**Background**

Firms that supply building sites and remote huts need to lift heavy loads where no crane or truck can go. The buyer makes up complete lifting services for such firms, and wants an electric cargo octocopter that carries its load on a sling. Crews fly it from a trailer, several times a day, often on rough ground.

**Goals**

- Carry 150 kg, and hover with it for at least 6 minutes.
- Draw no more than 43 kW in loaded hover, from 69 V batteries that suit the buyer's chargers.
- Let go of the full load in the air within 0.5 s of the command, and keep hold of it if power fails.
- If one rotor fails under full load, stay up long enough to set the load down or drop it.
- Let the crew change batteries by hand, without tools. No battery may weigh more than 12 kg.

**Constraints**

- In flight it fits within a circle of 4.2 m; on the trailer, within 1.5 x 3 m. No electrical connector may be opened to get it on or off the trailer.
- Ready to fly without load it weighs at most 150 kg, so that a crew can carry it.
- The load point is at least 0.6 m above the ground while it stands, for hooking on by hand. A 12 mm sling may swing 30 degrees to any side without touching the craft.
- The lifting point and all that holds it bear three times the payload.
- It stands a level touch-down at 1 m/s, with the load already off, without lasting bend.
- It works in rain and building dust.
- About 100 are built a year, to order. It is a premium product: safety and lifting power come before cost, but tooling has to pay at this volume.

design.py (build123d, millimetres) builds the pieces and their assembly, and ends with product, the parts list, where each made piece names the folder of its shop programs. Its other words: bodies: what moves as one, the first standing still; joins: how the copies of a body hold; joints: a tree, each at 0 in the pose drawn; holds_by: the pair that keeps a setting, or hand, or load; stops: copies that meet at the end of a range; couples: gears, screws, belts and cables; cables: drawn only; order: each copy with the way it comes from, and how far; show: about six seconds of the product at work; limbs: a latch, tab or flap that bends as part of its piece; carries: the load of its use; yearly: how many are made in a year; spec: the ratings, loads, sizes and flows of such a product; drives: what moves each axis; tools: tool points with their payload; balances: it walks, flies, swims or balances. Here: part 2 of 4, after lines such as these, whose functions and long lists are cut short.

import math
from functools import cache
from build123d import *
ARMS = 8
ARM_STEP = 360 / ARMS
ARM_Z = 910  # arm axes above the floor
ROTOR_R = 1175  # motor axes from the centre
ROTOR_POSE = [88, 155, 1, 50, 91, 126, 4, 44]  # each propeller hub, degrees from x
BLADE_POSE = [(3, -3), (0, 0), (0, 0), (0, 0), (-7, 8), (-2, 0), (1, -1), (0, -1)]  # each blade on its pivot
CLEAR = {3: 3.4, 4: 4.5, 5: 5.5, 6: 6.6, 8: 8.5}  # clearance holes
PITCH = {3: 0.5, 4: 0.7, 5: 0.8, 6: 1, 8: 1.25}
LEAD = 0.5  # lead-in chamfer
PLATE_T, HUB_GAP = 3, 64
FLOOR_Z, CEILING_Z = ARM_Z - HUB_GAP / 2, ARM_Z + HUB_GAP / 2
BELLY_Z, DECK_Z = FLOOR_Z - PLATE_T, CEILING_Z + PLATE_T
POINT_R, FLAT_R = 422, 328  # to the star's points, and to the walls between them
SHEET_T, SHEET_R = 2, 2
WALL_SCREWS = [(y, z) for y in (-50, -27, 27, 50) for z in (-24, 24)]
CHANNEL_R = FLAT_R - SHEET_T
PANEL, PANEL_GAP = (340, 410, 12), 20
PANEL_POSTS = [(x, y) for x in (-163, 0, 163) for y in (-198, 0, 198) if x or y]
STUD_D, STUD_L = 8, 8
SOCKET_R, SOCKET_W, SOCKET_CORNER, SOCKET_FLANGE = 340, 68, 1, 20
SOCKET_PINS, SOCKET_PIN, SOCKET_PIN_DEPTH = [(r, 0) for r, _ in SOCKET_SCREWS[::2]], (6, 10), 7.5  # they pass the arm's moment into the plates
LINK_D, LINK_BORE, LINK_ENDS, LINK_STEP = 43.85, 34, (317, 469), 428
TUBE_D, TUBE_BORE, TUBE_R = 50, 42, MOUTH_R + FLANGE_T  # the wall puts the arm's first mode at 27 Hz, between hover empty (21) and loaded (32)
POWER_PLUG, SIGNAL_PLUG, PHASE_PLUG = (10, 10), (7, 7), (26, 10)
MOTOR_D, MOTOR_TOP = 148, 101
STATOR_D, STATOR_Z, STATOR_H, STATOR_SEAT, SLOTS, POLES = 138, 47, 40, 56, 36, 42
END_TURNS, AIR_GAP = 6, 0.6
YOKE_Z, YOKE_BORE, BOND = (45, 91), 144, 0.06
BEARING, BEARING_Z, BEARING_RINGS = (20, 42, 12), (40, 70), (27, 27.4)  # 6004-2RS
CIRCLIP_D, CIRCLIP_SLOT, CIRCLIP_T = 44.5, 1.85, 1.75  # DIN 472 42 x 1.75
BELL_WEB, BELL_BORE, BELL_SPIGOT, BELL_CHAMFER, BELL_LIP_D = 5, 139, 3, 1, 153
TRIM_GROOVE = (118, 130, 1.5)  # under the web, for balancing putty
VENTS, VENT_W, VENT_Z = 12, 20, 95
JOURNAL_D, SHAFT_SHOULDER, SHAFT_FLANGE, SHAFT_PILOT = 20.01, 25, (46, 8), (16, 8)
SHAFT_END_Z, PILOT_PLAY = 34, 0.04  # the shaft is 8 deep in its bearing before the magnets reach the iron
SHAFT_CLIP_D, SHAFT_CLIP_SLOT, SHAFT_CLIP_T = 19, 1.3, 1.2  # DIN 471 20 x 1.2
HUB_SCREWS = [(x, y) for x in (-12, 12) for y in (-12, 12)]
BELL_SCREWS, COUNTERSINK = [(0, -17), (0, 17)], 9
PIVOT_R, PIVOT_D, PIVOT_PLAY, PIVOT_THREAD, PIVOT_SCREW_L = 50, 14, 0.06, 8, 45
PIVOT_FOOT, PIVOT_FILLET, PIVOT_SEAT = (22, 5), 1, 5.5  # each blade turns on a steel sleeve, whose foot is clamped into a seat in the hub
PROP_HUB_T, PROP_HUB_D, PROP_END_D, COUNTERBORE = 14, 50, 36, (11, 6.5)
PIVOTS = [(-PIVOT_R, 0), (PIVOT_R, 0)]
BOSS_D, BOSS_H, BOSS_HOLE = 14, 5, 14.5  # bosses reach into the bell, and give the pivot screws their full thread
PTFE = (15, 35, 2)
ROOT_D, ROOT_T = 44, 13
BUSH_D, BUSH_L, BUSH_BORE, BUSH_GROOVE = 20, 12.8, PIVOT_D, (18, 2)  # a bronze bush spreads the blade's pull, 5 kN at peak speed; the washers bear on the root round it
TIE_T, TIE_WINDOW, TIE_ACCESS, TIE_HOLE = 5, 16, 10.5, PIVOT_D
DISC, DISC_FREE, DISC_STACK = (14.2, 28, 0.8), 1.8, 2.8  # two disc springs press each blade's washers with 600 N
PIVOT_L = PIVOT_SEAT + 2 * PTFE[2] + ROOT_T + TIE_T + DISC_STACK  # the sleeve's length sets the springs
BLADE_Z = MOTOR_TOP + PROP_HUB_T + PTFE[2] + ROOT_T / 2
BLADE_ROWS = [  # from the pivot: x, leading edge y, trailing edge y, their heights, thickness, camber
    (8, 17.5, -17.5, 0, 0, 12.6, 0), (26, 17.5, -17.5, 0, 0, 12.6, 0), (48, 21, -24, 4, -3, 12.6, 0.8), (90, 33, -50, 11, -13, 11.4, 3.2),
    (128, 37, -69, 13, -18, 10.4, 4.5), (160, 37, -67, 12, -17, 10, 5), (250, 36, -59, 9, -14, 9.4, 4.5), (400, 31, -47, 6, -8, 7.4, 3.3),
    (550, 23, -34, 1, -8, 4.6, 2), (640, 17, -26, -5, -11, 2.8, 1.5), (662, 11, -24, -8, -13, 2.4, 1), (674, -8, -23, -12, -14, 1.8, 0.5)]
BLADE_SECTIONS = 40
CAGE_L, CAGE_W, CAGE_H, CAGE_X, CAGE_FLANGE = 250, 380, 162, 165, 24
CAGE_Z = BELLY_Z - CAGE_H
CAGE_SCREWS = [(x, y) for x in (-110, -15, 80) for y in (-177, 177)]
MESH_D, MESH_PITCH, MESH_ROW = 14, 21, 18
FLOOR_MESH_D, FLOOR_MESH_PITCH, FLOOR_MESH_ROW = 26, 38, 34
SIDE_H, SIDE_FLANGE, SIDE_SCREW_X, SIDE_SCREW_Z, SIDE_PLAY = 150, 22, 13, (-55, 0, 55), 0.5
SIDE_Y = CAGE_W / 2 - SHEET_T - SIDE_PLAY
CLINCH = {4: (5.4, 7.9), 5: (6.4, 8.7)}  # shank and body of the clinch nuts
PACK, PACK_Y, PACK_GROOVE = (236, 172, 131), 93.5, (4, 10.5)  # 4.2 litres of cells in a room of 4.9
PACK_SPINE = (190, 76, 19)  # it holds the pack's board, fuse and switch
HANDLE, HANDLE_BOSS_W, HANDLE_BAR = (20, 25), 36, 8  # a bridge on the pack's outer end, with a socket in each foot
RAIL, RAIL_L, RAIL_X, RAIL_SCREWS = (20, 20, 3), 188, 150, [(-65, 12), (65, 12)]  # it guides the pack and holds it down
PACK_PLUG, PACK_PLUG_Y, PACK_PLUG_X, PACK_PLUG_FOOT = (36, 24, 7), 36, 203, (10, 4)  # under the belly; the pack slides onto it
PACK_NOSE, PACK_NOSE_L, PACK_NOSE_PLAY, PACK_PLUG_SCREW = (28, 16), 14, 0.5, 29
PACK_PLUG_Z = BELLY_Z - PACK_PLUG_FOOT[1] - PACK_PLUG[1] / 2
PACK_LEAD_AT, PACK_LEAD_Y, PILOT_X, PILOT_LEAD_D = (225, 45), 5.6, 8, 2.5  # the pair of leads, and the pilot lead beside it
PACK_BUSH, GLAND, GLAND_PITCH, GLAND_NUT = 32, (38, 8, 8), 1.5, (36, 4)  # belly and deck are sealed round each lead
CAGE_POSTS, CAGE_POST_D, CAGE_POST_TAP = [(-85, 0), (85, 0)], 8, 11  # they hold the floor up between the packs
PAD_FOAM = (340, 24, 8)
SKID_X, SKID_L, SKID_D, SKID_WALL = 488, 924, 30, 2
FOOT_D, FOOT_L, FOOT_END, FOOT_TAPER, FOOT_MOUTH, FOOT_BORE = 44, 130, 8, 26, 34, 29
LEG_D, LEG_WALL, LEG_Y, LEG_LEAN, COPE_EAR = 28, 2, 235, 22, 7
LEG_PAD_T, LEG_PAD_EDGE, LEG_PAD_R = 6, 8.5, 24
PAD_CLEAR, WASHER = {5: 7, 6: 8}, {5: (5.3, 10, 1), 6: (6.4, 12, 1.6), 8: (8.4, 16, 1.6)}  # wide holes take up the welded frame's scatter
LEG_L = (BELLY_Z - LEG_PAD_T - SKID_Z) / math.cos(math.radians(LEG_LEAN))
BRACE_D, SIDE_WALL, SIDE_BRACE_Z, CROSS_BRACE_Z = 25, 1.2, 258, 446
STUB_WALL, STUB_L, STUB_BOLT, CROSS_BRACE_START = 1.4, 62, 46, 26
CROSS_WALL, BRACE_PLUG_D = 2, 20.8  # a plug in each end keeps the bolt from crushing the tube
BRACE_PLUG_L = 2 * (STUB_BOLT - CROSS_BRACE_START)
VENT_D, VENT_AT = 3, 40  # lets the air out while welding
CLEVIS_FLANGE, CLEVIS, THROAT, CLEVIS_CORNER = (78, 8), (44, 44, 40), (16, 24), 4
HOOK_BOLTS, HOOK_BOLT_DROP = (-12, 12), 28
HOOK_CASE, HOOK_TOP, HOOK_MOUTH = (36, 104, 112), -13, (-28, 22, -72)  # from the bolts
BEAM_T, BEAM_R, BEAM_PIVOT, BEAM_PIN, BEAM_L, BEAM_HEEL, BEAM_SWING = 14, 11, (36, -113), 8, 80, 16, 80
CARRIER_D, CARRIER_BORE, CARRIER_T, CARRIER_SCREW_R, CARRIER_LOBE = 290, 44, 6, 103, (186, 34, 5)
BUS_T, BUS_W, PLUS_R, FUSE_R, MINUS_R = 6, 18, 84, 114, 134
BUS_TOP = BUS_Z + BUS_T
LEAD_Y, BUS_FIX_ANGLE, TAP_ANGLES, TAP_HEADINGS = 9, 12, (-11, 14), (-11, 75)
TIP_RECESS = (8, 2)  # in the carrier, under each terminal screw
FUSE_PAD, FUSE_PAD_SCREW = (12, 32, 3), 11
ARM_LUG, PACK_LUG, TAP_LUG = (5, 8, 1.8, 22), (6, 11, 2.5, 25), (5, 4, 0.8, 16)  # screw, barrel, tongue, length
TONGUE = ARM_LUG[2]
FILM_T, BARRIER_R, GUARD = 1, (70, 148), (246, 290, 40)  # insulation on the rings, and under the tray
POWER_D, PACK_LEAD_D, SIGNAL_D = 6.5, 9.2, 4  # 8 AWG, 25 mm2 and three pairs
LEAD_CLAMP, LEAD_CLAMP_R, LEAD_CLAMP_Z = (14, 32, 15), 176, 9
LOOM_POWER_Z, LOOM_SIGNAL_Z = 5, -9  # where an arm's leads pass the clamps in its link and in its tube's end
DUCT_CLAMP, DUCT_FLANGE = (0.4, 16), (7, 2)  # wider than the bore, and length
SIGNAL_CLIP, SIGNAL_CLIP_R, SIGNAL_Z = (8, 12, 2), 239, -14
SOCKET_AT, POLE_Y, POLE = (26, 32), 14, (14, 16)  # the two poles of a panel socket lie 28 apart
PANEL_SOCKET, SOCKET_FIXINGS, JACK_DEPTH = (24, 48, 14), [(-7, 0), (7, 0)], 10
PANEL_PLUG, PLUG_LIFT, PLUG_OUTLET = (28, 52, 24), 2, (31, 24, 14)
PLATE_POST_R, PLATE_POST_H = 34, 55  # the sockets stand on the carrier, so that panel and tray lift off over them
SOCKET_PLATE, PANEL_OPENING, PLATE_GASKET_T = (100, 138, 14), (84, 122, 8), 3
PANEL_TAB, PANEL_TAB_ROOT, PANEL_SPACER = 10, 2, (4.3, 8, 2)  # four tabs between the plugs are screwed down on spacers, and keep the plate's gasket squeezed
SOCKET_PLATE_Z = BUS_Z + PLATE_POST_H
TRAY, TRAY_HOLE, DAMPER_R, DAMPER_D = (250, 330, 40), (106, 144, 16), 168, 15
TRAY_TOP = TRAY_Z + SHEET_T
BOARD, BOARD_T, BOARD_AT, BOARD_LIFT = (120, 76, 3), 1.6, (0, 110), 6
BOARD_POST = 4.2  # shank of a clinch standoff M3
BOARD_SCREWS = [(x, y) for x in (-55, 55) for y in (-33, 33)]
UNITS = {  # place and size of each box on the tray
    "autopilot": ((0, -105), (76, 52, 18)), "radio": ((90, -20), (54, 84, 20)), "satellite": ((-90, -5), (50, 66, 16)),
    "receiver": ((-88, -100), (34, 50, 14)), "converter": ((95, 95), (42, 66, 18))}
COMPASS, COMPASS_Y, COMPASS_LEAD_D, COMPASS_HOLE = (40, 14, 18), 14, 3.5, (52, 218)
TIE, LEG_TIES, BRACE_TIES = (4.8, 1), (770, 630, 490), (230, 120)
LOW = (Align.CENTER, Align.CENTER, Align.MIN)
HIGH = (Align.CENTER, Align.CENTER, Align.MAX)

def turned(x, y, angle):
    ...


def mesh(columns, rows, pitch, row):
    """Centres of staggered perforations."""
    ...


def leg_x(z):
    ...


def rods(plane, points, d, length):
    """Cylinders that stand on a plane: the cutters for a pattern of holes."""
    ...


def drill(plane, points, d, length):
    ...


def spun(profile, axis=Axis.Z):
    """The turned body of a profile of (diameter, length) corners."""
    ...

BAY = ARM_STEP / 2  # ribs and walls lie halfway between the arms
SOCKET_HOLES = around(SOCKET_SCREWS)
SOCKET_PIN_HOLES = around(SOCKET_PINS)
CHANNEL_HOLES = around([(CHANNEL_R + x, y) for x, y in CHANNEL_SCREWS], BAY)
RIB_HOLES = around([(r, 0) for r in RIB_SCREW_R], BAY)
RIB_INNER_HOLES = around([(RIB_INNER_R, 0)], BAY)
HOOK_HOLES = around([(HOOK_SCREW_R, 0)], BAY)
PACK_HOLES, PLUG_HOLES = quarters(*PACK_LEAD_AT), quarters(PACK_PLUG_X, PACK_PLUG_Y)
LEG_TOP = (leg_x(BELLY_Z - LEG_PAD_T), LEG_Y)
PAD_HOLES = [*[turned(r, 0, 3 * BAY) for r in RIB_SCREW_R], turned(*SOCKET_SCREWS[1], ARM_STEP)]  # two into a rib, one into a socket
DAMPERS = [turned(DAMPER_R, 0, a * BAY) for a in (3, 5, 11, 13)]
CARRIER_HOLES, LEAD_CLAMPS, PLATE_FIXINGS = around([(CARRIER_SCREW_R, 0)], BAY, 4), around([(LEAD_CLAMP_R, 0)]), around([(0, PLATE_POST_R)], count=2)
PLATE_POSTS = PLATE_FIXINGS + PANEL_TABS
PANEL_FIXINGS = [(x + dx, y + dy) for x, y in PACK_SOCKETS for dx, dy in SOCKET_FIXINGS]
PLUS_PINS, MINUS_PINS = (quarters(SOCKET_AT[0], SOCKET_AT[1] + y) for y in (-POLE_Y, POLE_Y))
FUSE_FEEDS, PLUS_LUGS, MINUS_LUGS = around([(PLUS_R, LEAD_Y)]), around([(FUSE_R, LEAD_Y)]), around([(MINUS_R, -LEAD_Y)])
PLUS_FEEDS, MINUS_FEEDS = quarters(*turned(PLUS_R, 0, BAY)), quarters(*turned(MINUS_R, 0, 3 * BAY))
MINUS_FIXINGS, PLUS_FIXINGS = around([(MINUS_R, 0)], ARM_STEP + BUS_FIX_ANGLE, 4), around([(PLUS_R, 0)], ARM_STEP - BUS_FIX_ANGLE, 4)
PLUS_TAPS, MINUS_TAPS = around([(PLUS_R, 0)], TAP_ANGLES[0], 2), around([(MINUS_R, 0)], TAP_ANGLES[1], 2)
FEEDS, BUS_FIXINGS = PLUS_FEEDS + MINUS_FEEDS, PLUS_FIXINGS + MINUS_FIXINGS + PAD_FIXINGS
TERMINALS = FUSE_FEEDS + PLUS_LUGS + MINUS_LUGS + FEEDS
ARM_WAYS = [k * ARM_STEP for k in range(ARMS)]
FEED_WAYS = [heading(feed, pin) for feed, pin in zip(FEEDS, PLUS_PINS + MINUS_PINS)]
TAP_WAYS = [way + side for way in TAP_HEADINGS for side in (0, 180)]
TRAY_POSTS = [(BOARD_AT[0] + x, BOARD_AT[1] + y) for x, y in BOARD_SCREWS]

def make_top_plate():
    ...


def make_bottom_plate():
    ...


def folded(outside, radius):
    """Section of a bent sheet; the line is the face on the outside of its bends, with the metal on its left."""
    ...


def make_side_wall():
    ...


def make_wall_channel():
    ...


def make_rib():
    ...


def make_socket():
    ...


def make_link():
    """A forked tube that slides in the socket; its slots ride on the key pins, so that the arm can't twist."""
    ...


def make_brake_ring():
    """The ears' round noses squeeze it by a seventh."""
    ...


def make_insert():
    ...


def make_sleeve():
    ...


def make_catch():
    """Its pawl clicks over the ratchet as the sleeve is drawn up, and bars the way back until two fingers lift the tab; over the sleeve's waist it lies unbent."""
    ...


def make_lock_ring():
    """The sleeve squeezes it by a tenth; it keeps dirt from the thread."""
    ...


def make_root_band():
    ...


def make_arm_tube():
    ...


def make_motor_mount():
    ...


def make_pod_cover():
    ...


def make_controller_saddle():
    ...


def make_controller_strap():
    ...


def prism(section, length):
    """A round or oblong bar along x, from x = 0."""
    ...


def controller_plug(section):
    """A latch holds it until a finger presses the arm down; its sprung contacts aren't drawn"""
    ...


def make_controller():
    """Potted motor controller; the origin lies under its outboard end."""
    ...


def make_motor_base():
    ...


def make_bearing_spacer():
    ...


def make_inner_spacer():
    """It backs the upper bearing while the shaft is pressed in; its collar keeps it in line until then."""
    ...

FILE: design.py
def make_motor_shaft():
    seat, web, pilot = BEARING_Z[1] + BEARING[2], MOTOR_TOP - BELL_WEB, SHAFT_PILOT[0] - PILOT_PLAY
    flange = web - SHAFT_FLANGE[1]
    with BuildPart() as shaft:
        add(spun([(0, SHAFT_END_Z), (JOURNAL_D - 2 * LEAD, SHAFT_END_Z), (JOURNAL_D, SHAFT_END_Z + LEAD), (JOURNAL_D, seat), (SHAFT_SHOULDER, seat), (SHAFT_SHOULDER, flange),
                  (SHAFT_FLANGE[0], flange), (SHAFT_FLANGE[0], web), (pilot, web), (pilot, web + SHAFT_PILOT[1] - LEAD), (pilot - 2 * LEAD, web + SHAFT_PILOT[1]), (0, web + SHAFT_PILOT[1])]))
        with Locations((0, 0, BEARING_Z[0] - SHAFT_CLIP_SLOT)):
            add(ring(SHAFT_CLIP_D, SHAFT_SHOULDER, SHAFT_CLIP_SLOT), mode=Mode.SUBTRACT)
        drill(Plane.XY.offset(flange), HUB_SCREWS, 6, SHAFT_FLANGE[1])
        drill(Plane.XY.offset(flange), BELL_SCREWS, 4, SHAFT_FLANGE[1])
    return shaft.part


def make_bell():
    foot, web, spigot = YOKE_Z[1] - BELL_SPIGOT, MOTOR_TOP - BELL_WEB, YOKE_BORE - BOND
    with BuildPart() as bell:
        add(spun([(BELL_BORE, foot), (spigot - 2 * LEAD, foot), (spigot, foot + LEAD), (spigot, YOKE_Z[1]), (MOTOR_D, YOKE_Z[1]), (MOTOR_D, web), (BELL_LIP_D, web),
                  (BELL_LIP_D, MOTOR_TOP - BELL_CHAMFER), (BELL_LIP_D - 2 * BELL_CHAMFER, MOTOR_TOP), (SHAFT_PILOT[0], MOTOR_TOP), (SHAFT_PILOT[0], web + LEAD),
                  (SHAFT_PILOT[0] + 2 * LEAD, web), (BELL_BORE, web)]))
        with Locations((0, 0, web)):
            add(ring(*TRIM_GROOVE), mode=Mode.SUBTRACT)
        with BuildSketch(Plane.XY.offset(foot)):  # the vents pump air through the windings
            with PolarLocations(BELL_BORE / 2, VENTS):
                Rectangle(12, VENT_W)
        extrude(amount=VENT_Z - foot, mode=Mode.SUBTRACT)
        drill(Plane.XY.offset(web), HUB_SCREWS, CLEAR[6], BELL_WEB)
        drill(Plane.XY.offset(web), PIVOTS, BOSS_HOLE, BELL_WEB)
        with Locations(*[(x, y, MOTOR_TOP) for x, y in BELL_SCREWS]):
            CounterSinkHole(CLEAR[4] / 2, COUNTERSINK / 2, BELL_WEB, 90)
    return bell.part


def make_stator():
    with BuildPart() as stator:
        with BuildSketch(Plane.XY.offset(STATOR_Z)):
            Circle(53)
            with PolarLocations(40.5, 6):
                SlotOverall(28, 13, rotation=90, mode=Mode.SUBTRACT)
            with PolarLocations(STATOR_D / 2 - 9, SLOTS):
                Rectangle(17.8, 4.6)
            Circle((STATOR_SEAT + BOND) / 2, mode=Mode.SUBTRACT)
        extrude(amount=STATOR_H)
        with PolarLocations(60, SLOTS), Locations((0, 0, STATOR_Z + STATOR_H / 2)):  # coils
            Box(12, 8.6, STATOR_H + 2 * END_TURNS)
    return stator.part


def make_magnet_ring():
    with BuildPart() as ring:
        with Locations((0, 0, YOKE_Z[0])):
            Cylinder(MOTOR_D / 2, YOKE_Z[1] - YOKE_Z[0], align=LOW)
        Hole(YOKE_BORE / 2)
        with PolarLocations(STATOR_D / 2 + AIR_GAP + 1.5, POLES), Locations((0, 0, STATOR_Z)):
            Box(3, 8.6, STATOR_H, align=LOW)
    return ring.part


# ================================================================ Propeller

def prop_hub_sketch():
    lean = math.asin((PROP_HUB_D - PROP_END_D) / 2 / PIVOT_R)
    flank = [(PIVOT_R + PROP_END_D / 2 * math.sin(lean), PROP_END_D / 2 * math.cos(lean)), (PROP_HUB_D / 2 * math.sin(lean), PROP_HUB_D / 2 * math.cos(lean))]
    with BuildSketch() as outline:
        Circle(PROP_HUB_D / 2)
        with GridLocations(2 * PIVOT_R, 1, 2, 1):
            Circle(PROP_END_D / 2)
        half = flank + [(-x, y) for x, y in flank[::-1]]
        Polygon(*half, *[(-x, -y) for x, y in half], align=None)
    return outline.sketch


def make_propeller_hub():
    with BuildPart() as hub:
        extrude(prop_hub_sketch(), amount=PROP_HUB_T)
        add(rods(Plane.XY, PIVOTS, BOSS_D, -BOSS_H))
        drill(Plane.XY, [(0, 0)], SHAFT_PILOT[0], PROP_HUB_T)
        drill(Plane.XY.offset(-BOSS_H), PIVOTS, PIVOT_THREAD, PROP_HUB_T + BOSS_H)
        drill(Plane.XY.offset(PROP_HUB_T), PIVOTS, PIVOT_FOOT[0], -PIVOT_SEAT)
        with Locations(*[(x, y, PROP_HUB_T) for x, y in HUB_SCREWS]):
            CounterBoreHole(CLEAR[6] / 2, COUNTERBORE[0] / 2, COUNTERBORE[1])
    return hub.part


def make_tie_plate():
    with BuildPart() as plate:
        extrude(prop_hub_sketch(), amount=TIE_T)
        drill(Plane.XY, [(0, 0)], TIE_WINDOW, TIE_T)
        drill(Plane.XY, HUB_SCREWS, TIE_ACCESS, TIE_T)  # the propeller comes off whole, by the four screws under these
        drill(Plane.XY, PIVOTS, TIE_HOLE, TIE_T)
    return plate.part


def make_pivot_sleeve():
    """Its screw is tightened to 25 N m; the wide foot then takes the blade's flapping, and keeps it off the thread."""
    journal, foot, high, bore = PIVOT_D - PIVOT_PLAY, PIVOT_FOOT[0] - PIVOT_PLAY, PIVOT_FOOT[1], CLEAR[PIVOT_THREAD]
    with BuildPart() as sleeve:
        add(spun([(bore, 0), (foot - 2 * LEAD, 0), (foot, LEAD), (foot, high), (journal, high), (journal, PIVOT_L - LEAD), (journal - 2 * LEAD, PIVOT_L), (bore, PIVOT_L)]))
        shoulder = sleeve.faces().filter_by(Plane.XY).sort_by(Axis.Z)[1]
        fillet(shoulder.inner_wires()[0].edges(), PIVOT_FILLET)
    return sleeve.part


def make_blade_bush():
    """Its groove keys the glue."""
    half, outside, (groove, width) = BUSH_L / 2, BUSH_D - BOND, BUSH_GROOVE
    return spun([(BUSH_BORE + 2 * LEAD, -half), (outside, -half), (outside, -width / 2), (groove, -width / 2), (groove, width / 2), (outside, width / 2), (outside, half),
                 (BUSH_BORE + 2 * LEAD, half), (BUSH_BORE, half - LEAD), (BUSH_BORE, LEAD - half)])


def row_at(rows, x):
    """The row at x, on curves that pass through the given rows and never overshoot them."""
    rates = [[(v - u) / (b[0] - a[0]) for u, v in zip(a, b)] for a, b in zip(rows, rows[1:])]
    slopes = [rates[0], *([2 * p * q / (p + q) if p * q > 0 else 0 for p, q in zip(a, b)] for a, b in zip(rates, rates[1:])), rates[-1]]
    k = max(i for i, row in enumerate(rows[:-1]) if row[0] <= x)
    h = rows[k + 1][0] - rows[k][0]
    t = (x - rows[k][0]) / h
    return [(1 + 2 * t) * (1 - t) ** 2 * a + t * (1 - t) ** 2 * h * p + t * t * (3 - 2 * t) * b + t * t * (t - 1) * h * q
            for a, b, p, q in zip(rows[k], rows[k + 1], slopes[k], slopes[k + 1])]


def stations(rows, count):
    """Places along the blade, closer together toward root and tip."""
    first, last = rows[0][0], rows[-1][0]
    shares = [k / (count - 1) for k in range(count)]
    return [first + (last - first) * (s - 0.75 * math.sin(2 * math.pi * s) / (2 * math.pi)) for s in shares]


def on_camber(x, share, hand, rise=0.0):
    """A point over the camber line, at this share of the chord."""
    _, lead, trail, lead_z, trail_z, _, camber = row_at(BLADE_ROWS, x)
    return x, hand * (lead + (trail - lead) * share), lead_z + (trail_z - lead_z) * share + 4 * camber * share * (1 - share) + rise


def half_thickness(x, share):
    *_, thick, camber = row_at(BLADE_ROWS, x)
    taper = min(0.7, 0.14 * camber + 0.0015 * (x - BLADE_ROWS[0][0]))
    return thick * math.sqrt(share * (1 - share)) * (1 + taper * (1 - 2 * share)) / (1 + 0.37 * taper ** 2)


def aerofoil(x, side, hand=1):
    """The back (side 1) or the face (side -1) of the blade at x, from leading to trailing edge."""
    shares = [(1 - math.cos(k * math.pi / 8)) / 2 for k in range(9)]
    return Edge.make_spline([on_camber(x, s, hand, side * half_thickness(x, s)) for s in shares], parameters=list(range(9)))


def eye(d, thick):
    draft = thick * math.tan(math.radians(1.5))
    return spun([(0, -thick / 2), (d - draft, -thick / 2), (d, 0), (d - draft, thick / 2), (0, thick / 2)])


def blade(hand):
    with BuildPart() as part:
        loft([Face(Wire([aerofoil(x, 1, hand), aerofoil(x, -1, hand)])) for x in stations(BLADE_ROWS, BLADE_SECTIONS)])
        add(eye(ROOT_D, ROOT_T))
        drill(Plane.XY.offset(-ROOT_T / 2), [(0, 0)], BUSH_D, ROOT_T)
    return part.part


def make_upper_blade():
    return blade(1)  # turns anticlockwise, seen from above


def make_lower_blade():
    return blade(-1)  # its mirror image turns clockwise


# ================================================================ Cages and landing gear

CAGE_MESH = [(x, z + CAGE_H / 2 - 2) for x, z in mesh(10, 7, MESH_PITCH, MESH_ROW)]
CAGE_FLOOR_MESH = [(x, y) for x, y in mesh(6, 9, FLOOR_MESH_PITCH, FLOOR_MESH_ROW) if y]
CAGE_SIDE_HOLES = [(side * (CAGE_L / 2 - SIDE_SCREW_X), CAGE_H / 2 - 1 + z) for side in (-1, 1) for z in SIDE_SCREW_Z]
SIDE_MESH = mesh(16, 7, MESH_PITCH, MESH_ROW)


def make_cage():
    y, lip = CAGE_W / 2, CAGE_W / 2 - CAGE_FLANGE
    with BuildPart() as cage:
        with BuildSketch(Plane.YZ):
            add(folded([(-lip, CAGE_H), (-y, CAGE_H), (-y, 0), (y, 0), (y, CAGE_H), (lip, CAGE_H)], SHEET_R))
        extrude(amount=CAGE_L / 2, both=True)
        drill(Plane.XZ.offset(-y), CAGE_MESH, MESH_D, CAGE_W)
        drill(Plane.XZ.offset(-y), CAGE_SIDE_HOLES, CLEAR[4], CAGE_W)
        drill(Plane.XY, CAGE_FLOOR_MESH, FLOOR_MESH_D, SHEET_T)
        drill(Plane.XY, CAGE_POSTS, CLEAR[4], SHEET_T)
        drill(Plane.XY.offset(CAGE_H), CAGE_SCREWS, CLINCH[5][0], -SHEET_T)
    return cage.part


def make_cage_side():
    with BuildPart() as side:
        extrude(folded([(-SIDE_FLANGE, -SIDE_Y), (0, -SIDE_Y), (0, SIDE_Y), (-SIDE_FLANGE, SIDE_Y)], SHEET_R), amount=SIDE_H / 2, both=True)
        drill(Plane.YZ, SIDE_MESH, MESH_D, -SHEET_T)
        drill(Plane.XZ.offset(-SIDE_Y), [(-SIDE_SCREW_X, z) for z in SIDE_SCREW_Z], CLINCH[4][0], 2 * SIDE_Y)
    return side.part


def make_cage_post():
    with BuildPart() as post:
        Cylinder(CAGE_POST_D / 2, CAGE_H - SHEET_T, align=LOW)
        drill(Plane.XY, [(0, 0)], 4, CAGE_POST_TAP)
        drill(Plane.XY.offset(CAGE_H - SHEET_T), [(0, 0)], 4, -CAGE_POST_TAP)
    return post.part


def make_pack_rail():
    flange, leg, wall = RAIL
    with BuildPart() as rail:
        with BuildSketch(Plane.YZ):
            Polygon((0, 0), (flange, 0), (flange, wall), (wall, wall), (wall, leg), (0, leg), align=None)
        extrude(amount=RAIL_L / 2, both=True)
        drill(Plane.XY, RAIL_SCREWS, CLEAR[4], wall)
    return rail.part


def make_pack_pad():
    with BuildPart() as pad:
        Box(*PAD_FOAM, align=LOW)
    return pad.part


def pipe(d, wall, start, end):
    with BuildPart() as tube:
        add(rods(Plane.YZ.offset(start), [(0, 0)], d, end - start))
        drill(Plane.YZ.offset(start), [(0, 0)], d - 2 * wall, end - start)
    return tube.part


def make_skid():
    return pipe(SKID_D, SKID_WALL, -SKID_L / 2, SKID_L / 2)


def make_leg():
    with BuildPart() as leg:
        add(pipe(LEG_D, LEG_WALL, COPE_EAR, LEG_L + LEG_D))
        split(bisect_by=Plane((LEG_L, 0, 0), z_dir=(*turned(1, 0, LEG_LEAN), 0)), keep=Keep.BOTTOM)
        Cylinder(SKID_D / 2, 2 * LEG_D, mode=Mode.SUBTRACT)
        drill(Plane.XY, [(VENT_AT, 0)], VENT_D, LEG_D)
    return leg.part


def make_side_brace():
    with BuildPart() as brace:
        add(pipe(BRACE_D, SIDE_WALL, COPE_EAR - LEG_Y, LEG_Y - COPE_EAR))
        with GridLocations(2 * LEG_Y, 1, 2, 1):
            Cylinder(LEG_D / 2, 2 * BRACE_D, mode=Mode.SUBTRACT)
        drill(Plane.XY, [(LEG_Y - VENT_AT, 0)], VENT_D, BRACE_D)
    return brace.part


def make_brace_stub():
    with BuildPart() as stub:
        add(pipe(LEG_D, STUB_WALL, COPE_EAR, STUB_L))
        Cylinder(LEG_D / 2, 3 * LEG_D, rotation=(0, LEG_LEAN, 0), mode=Mode.SUBTRACT)
        drill(Plane.XY.offset(-LEG_D), [(STUB_BOLT, 0)], CLEAR[5], 2 * LEG_D)
    return stub.part


CROSS_HALF, CROSS_BOLT = leg_x(CROSS_BRACE_Z) - CROSS_BRACE_START, leg_x(CROSS_BRACE_Z) - STUB_BOLT


def make_cross_brace():
    with BuildPart() as brace:
        add(pipe(BRACE_D, CROSS_WALL, -CROSS_HALF, CROSS_HALF))
        drill(Plane.XY.offset(-BRACE_D), [(-CROSS_BOLT, 0), (CROSS_BOLT, 0)], CLEAR[5], 2 * BRACE_D)
    return brace.part


def make_brace_plug():
    half = BRACE_PLUG_L / 2
    with BuildPart() as plug:
        add(spun([(0, -half), (BRACE_PLUG_D - 2 * LEAD, -half), (BRACE_PLUG_D, LEAD - half), (BRACE_PLUG_D, half - LEAD), (BRACE_PLUG_D - 2 * LEAD, half), (0, half)], Axis.X))
        drill(Plane.XY.offset(-BRACE_D), [(0, 0)], CLEAR[5], 2 * BRACE_D)
    return plug.part


def make_leg_pad():
    holes = [(x - LEG_TOP[0], y - LEG_TOP[1]) for x, y in PAD_HOLES]
    with BuildPart() as pad:
        with BuildSketch():
            Polygon(holes[0], (LEG_PAD_EDGE, LEG_PAD_EDGE - LEG_PAD_R), holes[2], holes[1], align=None)
            offset(amount=LEG_PAD_EDGE)
        extrude(amount=LEG_PAD_T / 2, both=True)
        for hole, d in zip(holes, (5, 5, 6)):
            drill(Plane.XY.offset(-LEG_PAD_T / 2), [hole], PAD_CLEAR[d], LEG_PAD_T)
    return pad.part


def foot_body():
    with BuildPart() as body:
        add(spun([(0, 0), (FOOT_MOUTH, 0), (FOOT_D, FOOT_TAPER), (FOOT_D - 2, FOOT_L), (0, FOOT_L)]))
        fillet(body.edges().group_by(Axis.Z)[-1], FOOT_END)
    return body.part


def make_foot():
    with BuildPart() as foot:
        add(foot_body())
        drill(Plane.XY, [(0, 0)], FOOT_BORE, FOOT_L - FOOT_END)
    return foot.part


# ================================================================ Cargo release, bus and avionics

def make_clevis():
    with BuildPart() as clevis:
        Cylinder(CLEVIS_FLANGE[0] / 2, CLEVIS_FLANGE[1], align=HIGH)
        with BuildSketch():
            RectangleRounded(*CLEVIS[:2], CLEVIS_CORNER)
        extrude(amount=-CLEVIS[2])
        with Locations((0, 0, -CLEVIS[2])):
            Box(2 * CLEVIS[0], *THROAT, align=LOW, mode=Mode.SUBTRACT)
        drill(Plane.XY, HOOK_HOLES, CLEAR[5], -CLEVIS_FLANGE[1])
        drill(Plane.XZ.offset(-CLEVIS[1]), [(x, -HOOK_BOLT_DROP) for x in HOOK_BOLTS], CLEAR[8], 2 * CLEVIS[1])
    return clevis.part


def make_bus_carrier():
    reach, width, corner = CARRIER_LOBE
    with BuildPart() as carrier:
        with BuildSketch() as plan:
            Circle(CARRIER_D / 2)
            with PolarLocations(reach / 2, ARMS):  # lobes for the lead clamps
                Rectangle(reach, width)
            fillet(plan.vertices().filter_by(lambda v: Vector(v).length > CARRIER_D / 2 - 1), corner)
            Circle(CARRIER_BORE / 2, mode=Mode.SUBTRACT)
        extrude(amount=CARRIER_T)
        drill(Plane.XY, CARRIER_HOLES, CLEAR[4], CARRIER_T)
        drill(Plane.XY, BUS_FIXINGS, 3, CARRIER_T)
        drill(Plane.XY, LEAD_CLAMPS + PLATE_POSTS, 4, CARRIER_T)
        drill(Plane.XY.offset(CARRIER_T), TERMINALS, TIP_RECESS[0], -TIP_RECESS[1])
    return carrier.part


def bus_ring(r, terminals, feeds, fixings):
    with BuildPart() as ring:
        Cylinder(r + BUS_W / 2, BUS_T, align=LOW)
        Hole(r - BUS_W / 2)
        drill(Plane.XY, terminals, ARM_LUG[0], BUS_T)
        drill(Plane.XY, feeds, PACK_LUG[0], BUS_T)
        drill(Plane.XY, fixings, CLEAR[3], BUS_T)
    return ring.part


def make_plus_ring():
    return bus_ring(PLUS_R, FUSE_FEEDS + PLUS_TAPS, PLUS_FEEDS, PLUS_FIXINGS)


def make_minus_ring():
    return bus_ring(MINUS_R, MINUS_LUGS + MINUS_TAPS, MINUS_FEEDS, MINUS_FIXINGS)


def make_fuse_pad():
    with BuildPart() as pad:
        with BuildSketch():
            RectangleRounded(*FUSE_PAD)
        extrude(amount=BUS_T)
        drill(Plane.XY, [(0, 0)], ARM_LUG[0], BUS_T)
        drill(Plane.XY, [(0, -FUSE_PAD_SCREW), (0, FUSE_PAD_SCREW)], CLEAR[3], BUS_T)
    return pad.part


def make_bus_barrier():
    """It covers both rings wherever a lead of the other pole crosses them."""
    windows = [(FUSE_FEEDS, ARM_WAYS, FUSE_R - PLUS_R, 14), (MINUS_LUGS, ARM_WAYS, ARM_LUG[3], 12), (FEEDS, FEED_WAYS, PACK_LUG[3], 14), (PLUS_TAPS + MINUS_TAPS, TAP_WAYS, TAP_LUG[3], 12)]
    with BuildPart() as barrier:
        with BuildSketch():
            Circle(BARRIER_R[1])
            Circle(BARRIER_R[0], mode=Mode.SUBTRACT)
            for points, ways, length, width in windows:
                with Locations(*[Pos(*at) * Rot(0, 0, way) * Pos(length / 2, 0) for at, way in zip(points, ways)]):
                    SlotCenterToCenter(length, width, mode=Mode.SUBTRACT)
        extrude(amount=FILM_T)
        drill(Plane.XY, BUS_FIXINGS, CLEAR[3], FILM_T)
    return barrier.part


def frame(outside, opening, thickness):
    with BuildPart() as flat:
        with BuildSketch():
            RectangleRounded(*outside)
            RectangleRounded(*opening, mode=Mode.SUBTRACT)
        extrude(amount=thickness)
    return flat.part


def make_tray_guard():
    return frame(GUARD, TRAY_HOLE, FILM_T)


def make_plate_gasket():
    """The panel squeezes it by a third."""
    return frame(SOCKET_PLATE, PANEL_OPENING, PLATE_GASKET_T)


def make_socket_plate():
    with BuildPart() as plate:
        with BuildSketch():
            RectangleRounded(*SOCKET_PLATE)
        extrude(amount=SHEET_T)
        drill(Plane.XY, PLUS_PINS + MINUS_PINS, POLE[0] + 0.5, SHEET_T)
        drill(Plane.XY, PLATE_POSTS + PANEL_FIXINGS, CLEAR[4], SHEET_T)
    return plate.part


def make_tray():
    with BuildPart() as tray:
        add(frame(TRAY, TRAY_HOLE, SHEET_T))
        drill(Plane.XY, DAMPERS, CLEAR[4], SHEET_T)
        drill(Plane.XY, TRAY_POSTS, BOARD_POST, SHEET_T)
    return tray.part


def make_hub_board():
    with BuildPart() as board:
        with BuildSketch():
            RectangleRounded(*BOARD)
        extrude(amount=BOARD_T)
        drill(Plane.XY, BOARD_SCREWS, 3.2, BOARD_T)
    return board.part


# ================================================================ Bought parts

def screw_shank(d, length):
    add(spun([(0, 0), (d, 0), (d, 0.12 * d - length), (0.76 * d, -length), (0, -length)]))


def hex_socket(top, flats, depth):
    with BuildPart() as key:
        with BuildSketch(Plane.XY.offset(top)):
            RegularPolygon(flats / 2, 6, major_radius=False)
        extrude(amount=-depth)
    add(key.part, mode=Mode.SUBTRACT)


@cache
def button_screw(d, length):
    """ISO 7380"""
    head, high, key = {3: (5.7, 1.65, 2), 4: (7.6, 2.2, 2.5), 5: (9.5, 2.75, 3), 6: (10.5, 3.3, 4), 8: (14, 4.4, 5)}[d]
    with BuildPart() as screw:
        add(spun([(0, 0), (head, 0), (head, 0.15 * high), (0.85 * head, 0.55 * high), (1.25 * key, high), (0, high)]))
        screw_shank(d, length)
        hex_socket(high, key, 0.6 * high)
    return screw.part

@cache
def cap_screw(d, length):
    """ISO 4762"""
    head, key = {4: (7, 3), 5: (8.5, 4), 6: (10, 5), 8: (13, 6)}[d]
    with BuildPart() as screw:
        add(spun([(0, 0), (head, 0), (head, 0.9 * d), (0.9 * head, d), (0, d)]))
        screw_shank(d, length)
        hex_socket(d, key, 0.55 * d)
    return screw.part


def make_bell_screw():
    """ISO 10642 M4 x 12"""
    with BuildPart() as screw:
        add(spun([(0, 0), (COUNTERSINK, 0), (4, 2 - COUNTERSINK / 2), (0, 2 - COUNTERSINK / 2)]))
        screw_shank(4, 12)
        hex_socket(0, 2.5, 1.5)
    return screw.part


def thumb_screw(length):
    """DIN 653 M4; the knurl is drawn as flutes"""
    with BuildPart() as screw:
        Cylinder(8, 3.5, align=LOW)
        with PolarLocations(8.3, 20):
            Cylinder(0.8, 3.5, align=LOW, mode=Mode.SUBTRACT)
        screw_shank(4, length)
    return screw.part


def make_disc_spring():
    """DIN 2093, drawn free, with its outer edge on z = 0."""
    bore, outside, thick = DISC
    return spun([(outside, 0), (outside, thick), (bore, DISC_FREE), (bore, DISC_FREE - thick)])


@cache
def ring(bore, outside, high):
    return spun([(bore, 0), (outside, 0), (outside, high), (bore, high)])


@cache
def nut(d, flats, high):
    with BuildPart() as part:
        with BuildSketch():
            RegularPolygon(flats / 2, 6, major_radius=False)
            Circle(d / 2, mode=Mode.SUBTRACT)
        extrude(amount=high)
    return part.part


@cache
def clinch_nut(d):
    shank, body = CLINCH[d]
    return spun([(d, -0.9), (shank, -0.9), (shank, 0), (body, 0), (body, 2), (d, 2)])


@cache
def grooved_pin(d, length):
    """ISO 8740 or ISO 8745, as it sits in its hole; the grooves of ISO 8745 run out from z = 0 to its middle, and aren't drawn"""
    return spun([(0, 0), (0.8 * d, 0), (d, 0.1 * d), (d, length - 0.1 * d), (0.8 * d, length), (0, length)])


@cache
def spring_pin(d, length):
    """ISO 8752, as it sits in its hole, from z = 0 downward."""
    wall, taper = 0.2 * d, 0.75
    with BuildPart() as pin:
        with Locations((0, 0, -length / 2)):
            Cylinder(d / 2, length)
            chamfer(pin.edges().filter_by(GeomType.CIRCLE), taper, 0.5 * wall)
            Cylinder(d / 2 - wall, length, mode=Mode.SUBTRACT)
        with Locations((0, -d / 2, -length / 2)):
            Box(0.12 * d, d, length, mode=Mode.SUBTRACT)
    return pin.part


@cache
def lock_nut(d):
    """ISO 10511"""
    flats, metal, high = {4: (7, 3.2, 5), 5: (8, 4.7, 6.2), 8: (13, 6.8, 9.2)}[d]
    with BuildPart() as part:
        add(nut(d, flats, metal))
        add(spun([(d, metal), (0.94 * flats, metal), (0.8 * flats, high), (d, high)]))
    return part.part


def standoff(d, flats, high, stud, depth):
    undercut = 1.5 * PITCH[d]
    with BuildPart() as post:
        Cylinder(0.59 * flats, high, align=LOW)
        chamfer(post.edges().filter_by(GeomType.CIRCLE), 0.08 * flats)
        with BuildSketch():
            RegularPolygon(flats / 2, 6, major_radius=False, rotation=30)
        extrude(amount=high, mode=Mode.INTERSECT)
        drill(Plane.XY.offset(high), [(0, 0)], d, -depth)
        Cylinder(d / 2 - 0.65 * PITCH[d], undercut, align=HIGH)
        with Locations((0, 0, -undercut)):
            Cylinder(d / 2, stud - undercut, align=HIGH)
        chamfer(post.edges().group_by(Axis.Z)[0], 0.6 * PITCH[d])
    return post.part


def make_board_post():
    """Clinch standoff; z = 0 is the tray's underside."""
    return ring(3, BOARD_POST, SHEET_T + BOARD_LIFT)


def snap_bush(hole, leads, split=True):
    """Guards leads of (x, y, diameter) from the plate's edge; the plate's upper face lies on z = 0."""
    body, under = hole - 0.1, -PLATE_T - 0.1
    with BuildPart() as bush:
        add(spun([(0, 1.5), (hole + 3, 1.5), (hole + 3, 0), (body, 0), (body, under), (hole + 0.8, under), (hole - 1, under - 3), (0, under - 3)]))
        for x, y, d in leads:
            drill(Plane.XY.offset(1.5), [(x, y)], d, -hole)
        if split:
            Box(hole, 3, 20, align=(Align.MIN, Align.CENTER, Align.CENTER), mode=Mode.SUBTRACT)
    return bush.part


def make_pack_bush():
    return snap_bush(PACK_BUSH, [(0, PACK_LEAD_Y, PACK_LEAD_D), (0, -PACK_LEAD_Y, PACK_LEAD_D), (-PILOT_X, 0, PILOT_LEAD_D)], split=False)


def make_deck_gland():
    """Its seal grips each of the two leads; the deck lies on z = 0."""
    d, high, stud = GLAND
    with BuildPart() as gland:
        Cylinder(d / 2, high, align=LOW)
        fillet(gland.edges().group_by(Axis.Z)[-1], high / 2)
        Cylinder(PACK_BUSH / 2, stud, align=HIGH)
        drill(Plane.XY.offset(high), [(0, PACK_LEAD_Y), (0, -PACK_LEAD_Y)], PACK_LEAD_D, -high - stud)
    return gland.part


def duct_clamp(bore):
    """Its screw swells the rubber against the bore and round each lead; its flange, on x = 0, covers the bore's edge."""
    (swell, length), (lip, thick) = DUCT_CLAMP, DUCT_FLANGE
    with BuildPart() as clamp:
        add(spun([(0, -length), (bore - 2, -length), (bore + swell, 2 - length), (bore + swell, 0), (bore + lip, 0), (bore + lip, thick), (7, thick), (5, thick + 2), (0, thick + 2)], Axis.X))
        drill(Plane.YZ.offset(thick), [(-LEAD_Y, LOOM_POWER_Z), (LEAD_Y, LOOM_POWER_Z)], POWER_D, -length - thick)
        drill(Plane.YZ.offset(thick), [(0, LOOM_SIGNAL_Z)], SIGNAL_D, -length - thick)
    return clamp.part


def make_signal_clip():
    (length, width, foot), high = SIGNAL_CLIP, HUB_GAP / 2 + SIGNAL_Z
    with BuildPart() as clip:
        Box(length, width, foot, align=LOW)
        Box(length, SIGNAL_D + 3, high + SIGNAL_D / 2 + 1, align=LOW)
        drill(Plane.YZ.offset(-length / 2), [(0, high)], SIGNAL_D, length)
        with Locations((0, 0, high)):
            Box(length, 0.7 * SIGNAL_D, SIGNAL_D, align=LOW, mode=Mode.SUBTRACT)
    return clip.part


def cable_tie(d):
    """Round a tube along z, and the compass lead on its +y side."""
    big, small, (width, thick) = d / 2, COMPASS_LEAD_D / 2, TIE
    lean = math.degrees(math.asin((big - small) / (big + small)))
    (ax, ay), (bx, by) = turned(big, 0, lean), turned(small, 0, lean)
    with BuildSketch() as bundle:
        Circle(big)
        with Locations((0, big + small)):
            Circle(small)
        Polygon((ax, ay), (bx, by + big + small), (-bx, by + big + small), (-ax, ay), align=None)
    with BuildPart() as tie:
        with BuildSketch():
            offset(bundle.sketch, thick)
            add(bundle.sketch, mode=Mode.SUBTRACT)
        extrude(amount=width / 2, both=True)
    return tie.part


def make_compass():
    """Its saddle lies on the cross brace, along x."""
    with BuildPart() as compass:
        with Locations((0, COMPASS_Y)):
            Box(*COMPASS)
        fillet(compass.edges().filter_by(Axis.X).group_by(Axis.Y)[-1], 4)
        drill(Plane.YZ.offset(-COMPASS[0] / 2), [(0, 0)], BRACE_D + BOND, COMPASS[0])
    return compass.part


def make_circlip():
    with BuildPart() as clip:
        with BuildSketch():
            Circle(CIRCLIP_D / 2)
            with Locations((0, -0.8)):
                Circle(CIRCLIP_D / 2 - 3.3, mode=Mode.SUBTRACT)
            Rectangle(7, CIRCLIP_D, align=(Align.CENTER, Align.MAX), mode=Mode.SUBTRACT)
        extrude(amount=CIRCLIP_T)
    return clip.part


def make_shaft_clip():
    inner = SHAFT_CLIP_D / 2
    with BuildPart() as clip:
        with BuildSketch():
            with Locations((0, 0.5)):
                Circle(inner + 2.1)
            Rectangle(11.6, inner + 4, align=(Align.CENTER, Align.MAX))
            Circle(inner + 4, mode=Mode.INTERSECT)
            Circle(inner, mode=Mode.SUBTRACT)
            Rectangle(3.6, SHAFT_CLIP_D, align=(Align.CENTER, Align.MAX), mode=Mode.SUBTRACT)
            with Locations((-3.8, -10.9), (3.8, -10.9)):
                Circle(1, mode=Mode.SUBTRACT)
        extrude(amount=SHAFT_CLIP_T)
    return clip.part


def make_damper():
    with BuildPart() as damper:
        Cylinder(DAMPER_D / 2, DAMPER_D, align=LOW)
        screw_shank(4, 10)
        drill(Plane.XY.offset(DAMPER_D), [(0, 0)], 4, -5)
    return damper.part


def lug(hole, barrel, tongue, length):
    with BuildPart() as part:
        with BuildSketch():
            SlotCenterPoint((hole / 2 + 1, 0), (0, 0), 2 * hole)
            Circle(hole / 2 + 0.15, mode=Mode.SUBTRACT)
        extrude(amount=tongue)
        add(rods(Plane.YZ.offset(hole + 2), [(0, barrel / 2 + 0.2)], barrel, length - hole - 2))
    return part.part


def make_fuse():
    span = FUSE_R - PLUS_R
    with BuildPart() as fuse:
        with BuildSketch():
            SlotCenterPoint((span / 2, 0), (0, 0), 11)
        extrude(amount=TONGUE)
        with Locations((span / 2, 0)):
            Box(span - 14, 12, 8, align=LOW)
        drill(Plane.XY, [(0, 0), (span, 0)], 5.3, TONGUE)
    return fuse.part


def make_lead_clamp():
    with BuildPart() as clamp:
        Box(*LEAD_CLAMP, align=LOW)
        fillet(clamp.edges().filter_by(Axis.X).group_by(Axis.Z)[-1], 4)
        drill(Plane.YZ.offset(-LEAD_CLAMP[0] / 2), [(-LEAD_Y, LEAD_CLAMP_Z), (LEAD_Y, LEAD_CLAMP_Z)], POWER_D, LEAD_CLAMP[0])
        drill(Plane.XY, [(0, 0)], CLEAR[4], LEAD_CLAMP[2])
    return clamp.part


HANDLE_X, HANDLE_Y = PACK[0] / 2 - HANDLE[0], PACK_Y - PACK_PLUG_Y  # the sockets' mouths, from the pack's middle
PACK_MOUTH = [side + 2 * PACK_NOSE_PLAY for side in PACK_NOSE]


def make_pack():
    (width, depth), inner, top = PACK_GROOVE, -PACK[0] / 2, PACK[2] + PACK_SPINE[2]
    with BuildPart() as pack:
        Box(*PACK, align=LOW)
        fillet(pack.edges().filter_by(Axis.X), 6)
        with Locations((inner, 0, PACK[2])):
            Box(*PACK_SPINE, align=(Align.MIN, Align.CENTER, Align.MIN))
        fillet(pack.edges().filter_by(Axis.X).group_by(Axis.Z)[-1], 4)
        with Locations((0, 0, top)):
            Box(PACK[0], width, depth, align=HIGH, mode=Mode.SUBTRACT)
        for x, flare in ((inner, 4), (inner + 25, 0)):  # the groove's mouth finds the rail
            with BuildSketch(Plane.YZ.offset(x)):
                with Locations((0, top)):
                    Rectangle(width + 2 * flare, 2 * depth + flare)
        loft(mode=Mode.SUBTRACT)
        with BuildSketch(Plane.YZ.offset(HANDLE_X)) as bridge:
            with Locations((0, PACK[2])):
                Rectangle(2 * HANDLE_Y + HANDLE_BOSS_W, HANDLE[1], align=(Align.CENTER, Align.MIN))
                Rectangle(2 * HANDLE_Y - HANDLE_BOSS_W, HANDLE[1] - HANDLE_BAR, align=(Align.CENTER, Align.MIN), mode=Mode.SUBTRACT)
            fillet(bridge.vertices().filter_by(lambda v: v.Y > PACK[2] + 1), 4)
        extrude(amount=HANDLE[0])
        with Locations(*[(HANDLE_X, y, PACK_PLUG_Z - CAGE_Z - SHEET_T) for y in (-HANDLE_Y, HANDLE_Y)]):
            add(prism(PACK_MOUTH, PACK_NOSE_L), mode=Mode.SUBTRACT)
    return pack.part


def make_pack_plug():
    """The origin lies on its axis, under the leads."""
    mouth, rear, top = CAGE_X + HANDLE_X - PACK_PLUG_X, -PACK_PLUG_SCREW - 6, BELLY_Z - PACK_PLUG_Z
    feet = [(-PACK_PLUG_SCREW, 0), (PACK_PLUG_SCREW, 0)]
    with BuildPart() as plug:
        with BuildSketch(Plane.YZ.offset(rear)):
            RectangleRounded(*PACK_PLUG)
        extrude(amount=mouth - 1 - rear)
        add(prism(PACK_NOSE, mouth + PACK_NOSE_L))
        chamfer(plug.faces().sort_by(Axis.X)[-1].edges(), 2)
        add(rods(Plane.XY, feet, PACK_PLUG_FOOT[0], top))
        drill(Plane.XY.offset(top), feet, 4, -9)
    return plug.part


def make_pack_cap():
    """Closes the pack's second socket, through which it is charged."""
    with BuildPart() as cap:
        add(prism([side + 0.4 for side in PACK_MOUTH], 8))
        add(prism([side + 4 for side in PACK_MOUTH], -3))
    return cap.part


def make_panel_plug():
    """It is pushed straight on, and its jack screw draws it home and lifts it off; the hood fits its keyed insert either way round."""
    (length, width, high), (reach, outlet, axis) = PANEL_PLUG, PLUG_OUTLET
    with BuildPart() as plug:
        with BuildSketch():
            RectangleRounded(length, width, 8)
        extrude(amount=high)
        fillet(plug.edges().group_by(Axis.Z)[-1], 4)
        with Locations((0, 0, axis)):
            add(prism((outlet, 13), reach))
        with BuildSketch():
            RectangleRounded(PANEL_SOCKET[0] + 0.4, PANEL_SOCKET[1] + 0.4, 6.2)
        extrude(amount=PANEL_SOCKET[2] - PLUG_LIFT, mode=Mode.SUBTRACT)
        drill(Plane.XY, [(0, 0)], CLEAR[4], high)
    return plug.part


def make_panel_socket():
    """It stands on its seal; the insulated terminals reach down through the plate."""
    length, width, high = PANEL_SOCKET
    with BuildPart() as socket:
        with BuildSketch():
            RectangleRounded(length, width, 6)
        extrude(amount=high)
        chamfer(socket.edges().group_by(Axis.Z)[-1], 1)
        add(rods(Plane.XY, [(0, -POLE_Y), (0, POLE_Y)], POLE[0], -POLE[1]))
        drill(Plane.XY, SOCKET_FIXINGS, 4, JACK_DEPTH)
        drill(Plane.XY.offset(high), [(0, 0)], 4, -JACK_DEPTH)
    return socket.part


def make_cargo_hook():
    """The case; a solenoid or the knob trips the latch in its front leg. The origin lies between its two bolts."""
    (thick, length, high), (front, rear, roof), (pivot_y, pivot_z) = HOOK_CASE, HOOK_MOUTH, BEAM_PIVOT
    heel = pivot_z + BEAM_HEEL * math.sin(math.radians(BEAM_SWING))
    with BuildPart() as case:
        with BuildSketch(Plane.YZ) as side:
            with Locations((0, HOOK_TOP)):
                Rectangle(length, high, align=(Align.CENTER, Align.MAX))
            with Locations((front, roof)):
                Rectangle(rear - front, high, align=(Align.MIN, Align.MAX), mode=Mode.SUBTRACT)
            fillet(side.vertices(), 6)
        extrude(amount=thick / 2, both=True)
        for way, stop in ((-1, pivot_z + BEAM_R), (1, heel)):  # the slots' roofs stop the beam, shut and open
            with Locations((0, way * length / 2, stop)):
                Box(BEAM_T + 0.4, length, high, align=HIGH, mode=Mode.SUBTRACT)
        add(rods(Plane.YZ.offset(-thick / 2 - 1), [BEAM_PIVOT], BEAM_PIN, thick + 2))
        with Locations((0, 0, HOOK_TOP)):
            Box(CLEVIS[0], THROAT[0] - 0.2, 9 - HOOK_TOP, align=LOW)
        drill(Plane.XZ.offset(-THROAT[0]), [(x, 0) for x in HOOK_BOLTS], CLEAR[8], 2 * THROAT[0])
        add(rods(Plane.XZ.offset(length / 2), [(0, roof - 8)], 8, 6))  # release knob
        add(rods(Plane.XZ.offset(length / 2 + 6), [(0, roof - 8)], 22, 8))
        add(rods(Plane.XZ.offset(-length / 2), [(0, HOOK_TOP - 20)], 13, -14))  # gland
    return case.part


def make_load_beam():
    """The origin lies on its pivot."""
    with BuildPart() as beam:
        with BuildSketch(Plane.YZ):
            Circle(BEAM_R)
            Polygon((0, BEAM_R), (-BEAM_L, BEAM_R), (-BEAM_L, 0), (0, -BEAM_R), align=None)
            Rectangle(BEAM_HEEL, 6, align=(Align.MIN, Align.MAX))
            Circle(BEAM_PIN / 2 + 0.05, mode=Mode.SUBTRACT)
        extrude(amount=BEAM_T / 2, both=True)
        fillet(beam.edges().filter_by(Axis.Y).group_by(Axis.Z)[-1], 3)
    return beam.part


def antenna(profile, lean=(0, 0, 0)):
    """A foot with its stud, and the radiator that rises from it."""
    with BuildPart() as part:
        add(spun([(0, -STUD_L), (STUD_D, -STUD_L), (STUD_D, 0), (profile[0][0] + 6, 0), (profile[0][0] + 6, 5), (profile[0][0] + 2, 14), (0, 14)]))
        with Locations(Location((0, 0, 9), lean)):
            add(spun([(0, 0), *profile, (0, profile[-1][1])]))
    return part.part


def make_arming_switch():
    with BuildPart() as box:
        Box(44, 26, 22, align=LOW)
        fillet(box.edges().filter_by(Axis.Z), 4)
        with Locations((10, 0, 22)):
            Cylinder(7, 5, align=LOW)
        Cylinder(STUD_D / 2, STUD_L, align=HIGH)
    return box.part


def unit_box(name, fins=0, fan=0):
    length, width, high = UNITS[name][1]
    with BuildPart() as box:
        with BuildSketch():
            RectangleRounded(length, width, 4)
        extrude(amount=high)
        chamfer(box.edges().group_by(Axis.Z)[-1], 1.5)
        if fins:
            with Locations((0, 0, high)), GridLocations(5, 1, fins, 1):
                Box(2.5, width, 4, align=HIGH, mode=Mode.SUBTRACT)
        if fan:
            add(spun([(12, high - 6), (fan, high - 6), (fan, high), (12, high)]), mode=Mode.SUBTRACT)
    return box.part


# ================================================================ Places

EACH = range(ARMS)
SIDES = (0, 180)
CORNERS = [(side, way) for side in SIDES for way in (1, -1)]
DOWN, ALONG_X, ALONG_Y, AGAINST_Y = Rot(180, 0, 0), Rot(0, 90, 0), Rot(-90, 0, 0), Rot(90, 0, 0)


def arm(k, r=0.0):
    return Rot(0, 0, k * ARM_STEP) * Pos(r, 0, ARM_Z)


def bay(k, r=0.0, z=ARM_Z):
    return Rot(0, 0, k * ARM_STEP + BAY) * Pos(r, 0, z)


def turn_over(k):
    return Rot(180 * (k % 2), 0, 0)


def pod(k, x=0.0, y=0.0, z=0.0):
    return arm(k, ROTOR_R) * turn_over(k) * Pos(x, y, z)


def rotor(k, x=0.0, y=0.0, z=0.0):
    return arm(k, ROTOR_R) * Rot(0, 0, ROTOR_POSE[k] - k * ARM_STEP) * turn_over(k) * Pos(x, y, z)


def pivot(k, j, z):
    return rotor(k, (PIVOT_R, -PIVOT_R)[j], 0, z)


def blade_place(k, j):
    return Pos(pivot(k, j, BLADE_Z).position) * Rot(0, 0, ROTOR_POSE[k] + 180 * j + BLADE_POSE[k][j])


def cage(side):
    return Rot(0, 0, side) * Pos(CAGE_X, 0, CAGE_Z)


def cage_side(side, face):
    return cage(side) * Rot(0, 0, face) * Pos(CAGE_L / 2, 0, CAGE_H / 2 - 1)


def on_leg(side, y, z):
    return Rot(0, 0, side) * Pos(leg_x(z), y, z)


def leg_pad(side, way):
    return Rot(0, 0, side) * Pos(LEG_TOP[0], way * LEG_Y, BELLY_Z - LEG_PAD_T / 2) * Rot(90 - 90 * way, 0, 0)


def pad_holes(holes):
    return [turned(x, way * y, side) for side, way in CORNERS for x, y in holes]


def free(holes):
    """Those holes of the bottom plate that no leg pad covers."""
    return [p for p in holes if all(math.dist(p, q) > 1 for q in pad_holes(PAD_HOLES))]


def on_bus(points, turns, lift=0.0):
    return [Pos(x, y, BUS_TOP + lift) * Rot(0, 0, a) for (x, y), a in zip(points, turns)]


def pack_place(side, way, x=0.0, y=0.0, z=0.0):
    return cage(side) * Pos(x, way * (PACK_Y + y), SHEET_T + z)


def side_screws(face):
    return [cage_side(side, face) * Pos(-SIDE_SCREW_X, way * CAGE_W / 2, z) * Rot(-90 * way, 0, 0) for side in SIDES for way in (1, -1) for z in SIDE_SCREW_Z]


ARM_LUGS = on_bus(PLUS_LUGS, ARM_WAYS, TONGUE) + on_bus(MINUS_LUGS, ARM_WAYS)
PACK_LUGS = on_bus(FEEDS, FEED_WAYS)
TAP_LUGS = on_bus(PLUS_TAPS + MINUS_TAPS, TAP_WAYS)
TIE_Z = BLADE_Z + ROOT_T / 2 + PTFE[2]
PIVOT_Z = MOTOR_TOP + PROP_HUB_T - PIVOT_SEAT
BOARD_Z = TRAY_TOP + BOARD_LIFT
SOCKET_TOP = SOCKET_PLATE_Z + SHEET_T
PACKS = [(0, 1), (180, -1), (180, 1), (0, -1)]
PLUG_Z = SOCKET_TOP + PLUG_LIFT
OUTLET_Z = PLUG_Z + PLUG_OUTLET[2]
PACK_BOWS = [  # each pair of pack leads, from over its gland toward its plug
    [(*PACK_HOLES[0], 1002), (120, 50, 1002), (85, SOCKET_AT[1], OUTLET_Z)], [(*PACK_HOLES[1], 1002), (-143, 82, 986), (-88, SOCKET_AT[1], OUTLET_Z)],
    [(*PACK_HOLES[2], 1004), (-140, -62, 996), (-88, -SOCKET_AT[1], OUTLET_Z)], [(*PACK_HOLES[3], 998), (160, -155, 982), (85, -140, OUTLET_Z - 3), (105, -SOCKET_AT[1], OUTLET_Z)]]
RISERS = [(135, 22), (135, 100), (28, 172), (-135, 100), (-135, -22), (-135, -100), (28, -172), (135, -100)]  # of the signal leads, between tray and deck
RISERS_ON_ARM = [turned(*RISERS[k], -k * ARM_STEP) for k in EACH]

if __name__ == "__main__":
    side_wall, wall_channel, rib, socket, link, insert = make_side_wall(), make_wall_channel(), make_rib(), make_socket(), make_link(), make_insert()
    sleeve, lock_ring, root_band, arm_tube, mount, cover = make_sleeve(), make_lock_ring(), make_root_band(), make_arm_tube(), make_motor_mount(), make_pod_cover()
    controller, saddle, strap, base, spacer, shaft = make_controller(), make_controller_saddle(), make_controller_strap(), make_motor_base(), make_bearing_spacer(), make_motor_shaft()
    shaft_clip, bell, stator, magnet_ring, circlip = make_shaft_clip(), make_bell(), make_stator(), make_magnet_ring(), make_circlip()
    prop_hub, tie_plate, upper_blade, lower_blade, pivot_sleeve = make_propeller_hub(), make_tie_plate(), make_upper_blade(), make_lower_blade(), make_pivot_sleeve()
    blade_bush, brake_ring, link_clamp, tube_clamp, signal_clip = make_blade_bush(), make_brake_ring(), duct_clamp(LINK_BORE), duct_clamp(TUBE_BORE), make_signal_clip()
    deck_gland, jack_screw, leg_tie, brace_tie = make_deck_gland(), thumb_screw(20), cable_tie(LEG_D), cable_tie(BRACE_D)
    cage_shell, side_panel, pack_pad, pack, pack_plug = make_cage(), make_cage_side(), make_pack_pad(), make_pack(), make_pack_plug()
    skid, leg, side_brace, stub, cross_brace, pad, foot = make_skid(), make_leg(), make_side_brace(), make_brace_stub(), make_cross_brace(), make_leg_pad(), make_foot()
    pack_cap, cage_post, brace_plug, disc_spring, pack_rail, door_screw = make_pack_cap(), make_cage_post(), make_brace_plug(), make_disc_spring(), make_pack_rail(), thumb_screw(8)
    fuse_pad, fuse, damper, panel_plug, panel_socket, lead_clamp = make_fuse_pad(), make_fuse(), make_damper(), make_panel_plug(), make_panel_socket(), make_lead_clamp()
    catch, inner_spacer, bell_screw, panel_spacer = make_catch(), make_inner_spacer(), make_bell_screw(), ring(*PANEL_SPACER)
    power_plug, signal_plug, phase_plug = controller_plug(POWER_PLUG), controller_plug(SIGNAL_PLUG), controller_plug(PHASE_PLUG)
    arm_lug, pack_lug, tap_lug, plate_post = lug(*ARM_LUG), lug(*PACK_LUG), lug(*TAP_LUG), standoff(4, 7, PLATE_POST_H, 8, 8)
    panel_post, board_post, pack_bush, converter = standoff(4, 7, PANEL_GAP, 8, 8), make_board_post(), make_pack_bush(), unit_box("converter", fins=7)
    assembly = Compound(children=[
        Pos(0, 0, BELLY_Z) * make_bottom_plate(),  # Bottom plate-1
        Pos(0, 0, CEILING_Z) * make_top_plate(),  # Top plate-1
        *[bay(k, 0, FLOOR_Z) * rib for k in EACH],  # Rib
        *[bay(k, CHANNEL_R) * wall_channel for k in EACH],  # Wall channel
        *[bay(k, CHANNEL_R) * side_wall for k in EACH],  # Side wall
        *[bay(k, FLAT_R) * Pos(0, y, z) * ALONG_X * button_screw(3, 6) for k in EACH for y, z in WALL_SCREWS],  # Wall screw
        *[arm(k, SOCKET_R) * socket for k in EACH],  # Socket
        *[Pos(x, y, z) * grooved_pin(*SOCKET_PIN) for z in (BELLY_Z, DECK_Z - SOCKET_PIN[1]) for x, y in SOCKET_PIN_HOLES],  # Socket pin
        *[Pos(x, y, DECK_Z) * button_screw(6, 16) for x, y in SOCKET_HOLES],  # Upper socket screw
        *[Pos(x, y, BELLY_Z) * DOWN * button_screw(6, 16) for x, y in free(SOCKET_HOLES)],  # Lower socket screw
        *[Pos(x, y, DECK_Z) * button_screw(5, 12) for x, y in RIB_HOLES],  # Upper rib screw
        *[Pos(x, y, BELLY_Z) * DOWN * button_screw(5, 12) for x, y in free(RIB_HOLES) + RIB_INNER_HOLES],  # Lower rib screw
        *[Pos(x, y, DECK_Z) * button_screw(4, 8) for x, y in CHANNEL_HOLES],  # Upper channel screw
        *[Pos(x, y, BELLY_Z) * DOWN * button_screw(4, 8) for x, y in CHANNEL_HOLES],  # Lower channel screw
        *[Pos(x, y, DECK_Z) * panel_post for x, y in PANEL_POSTS],  # Panel post
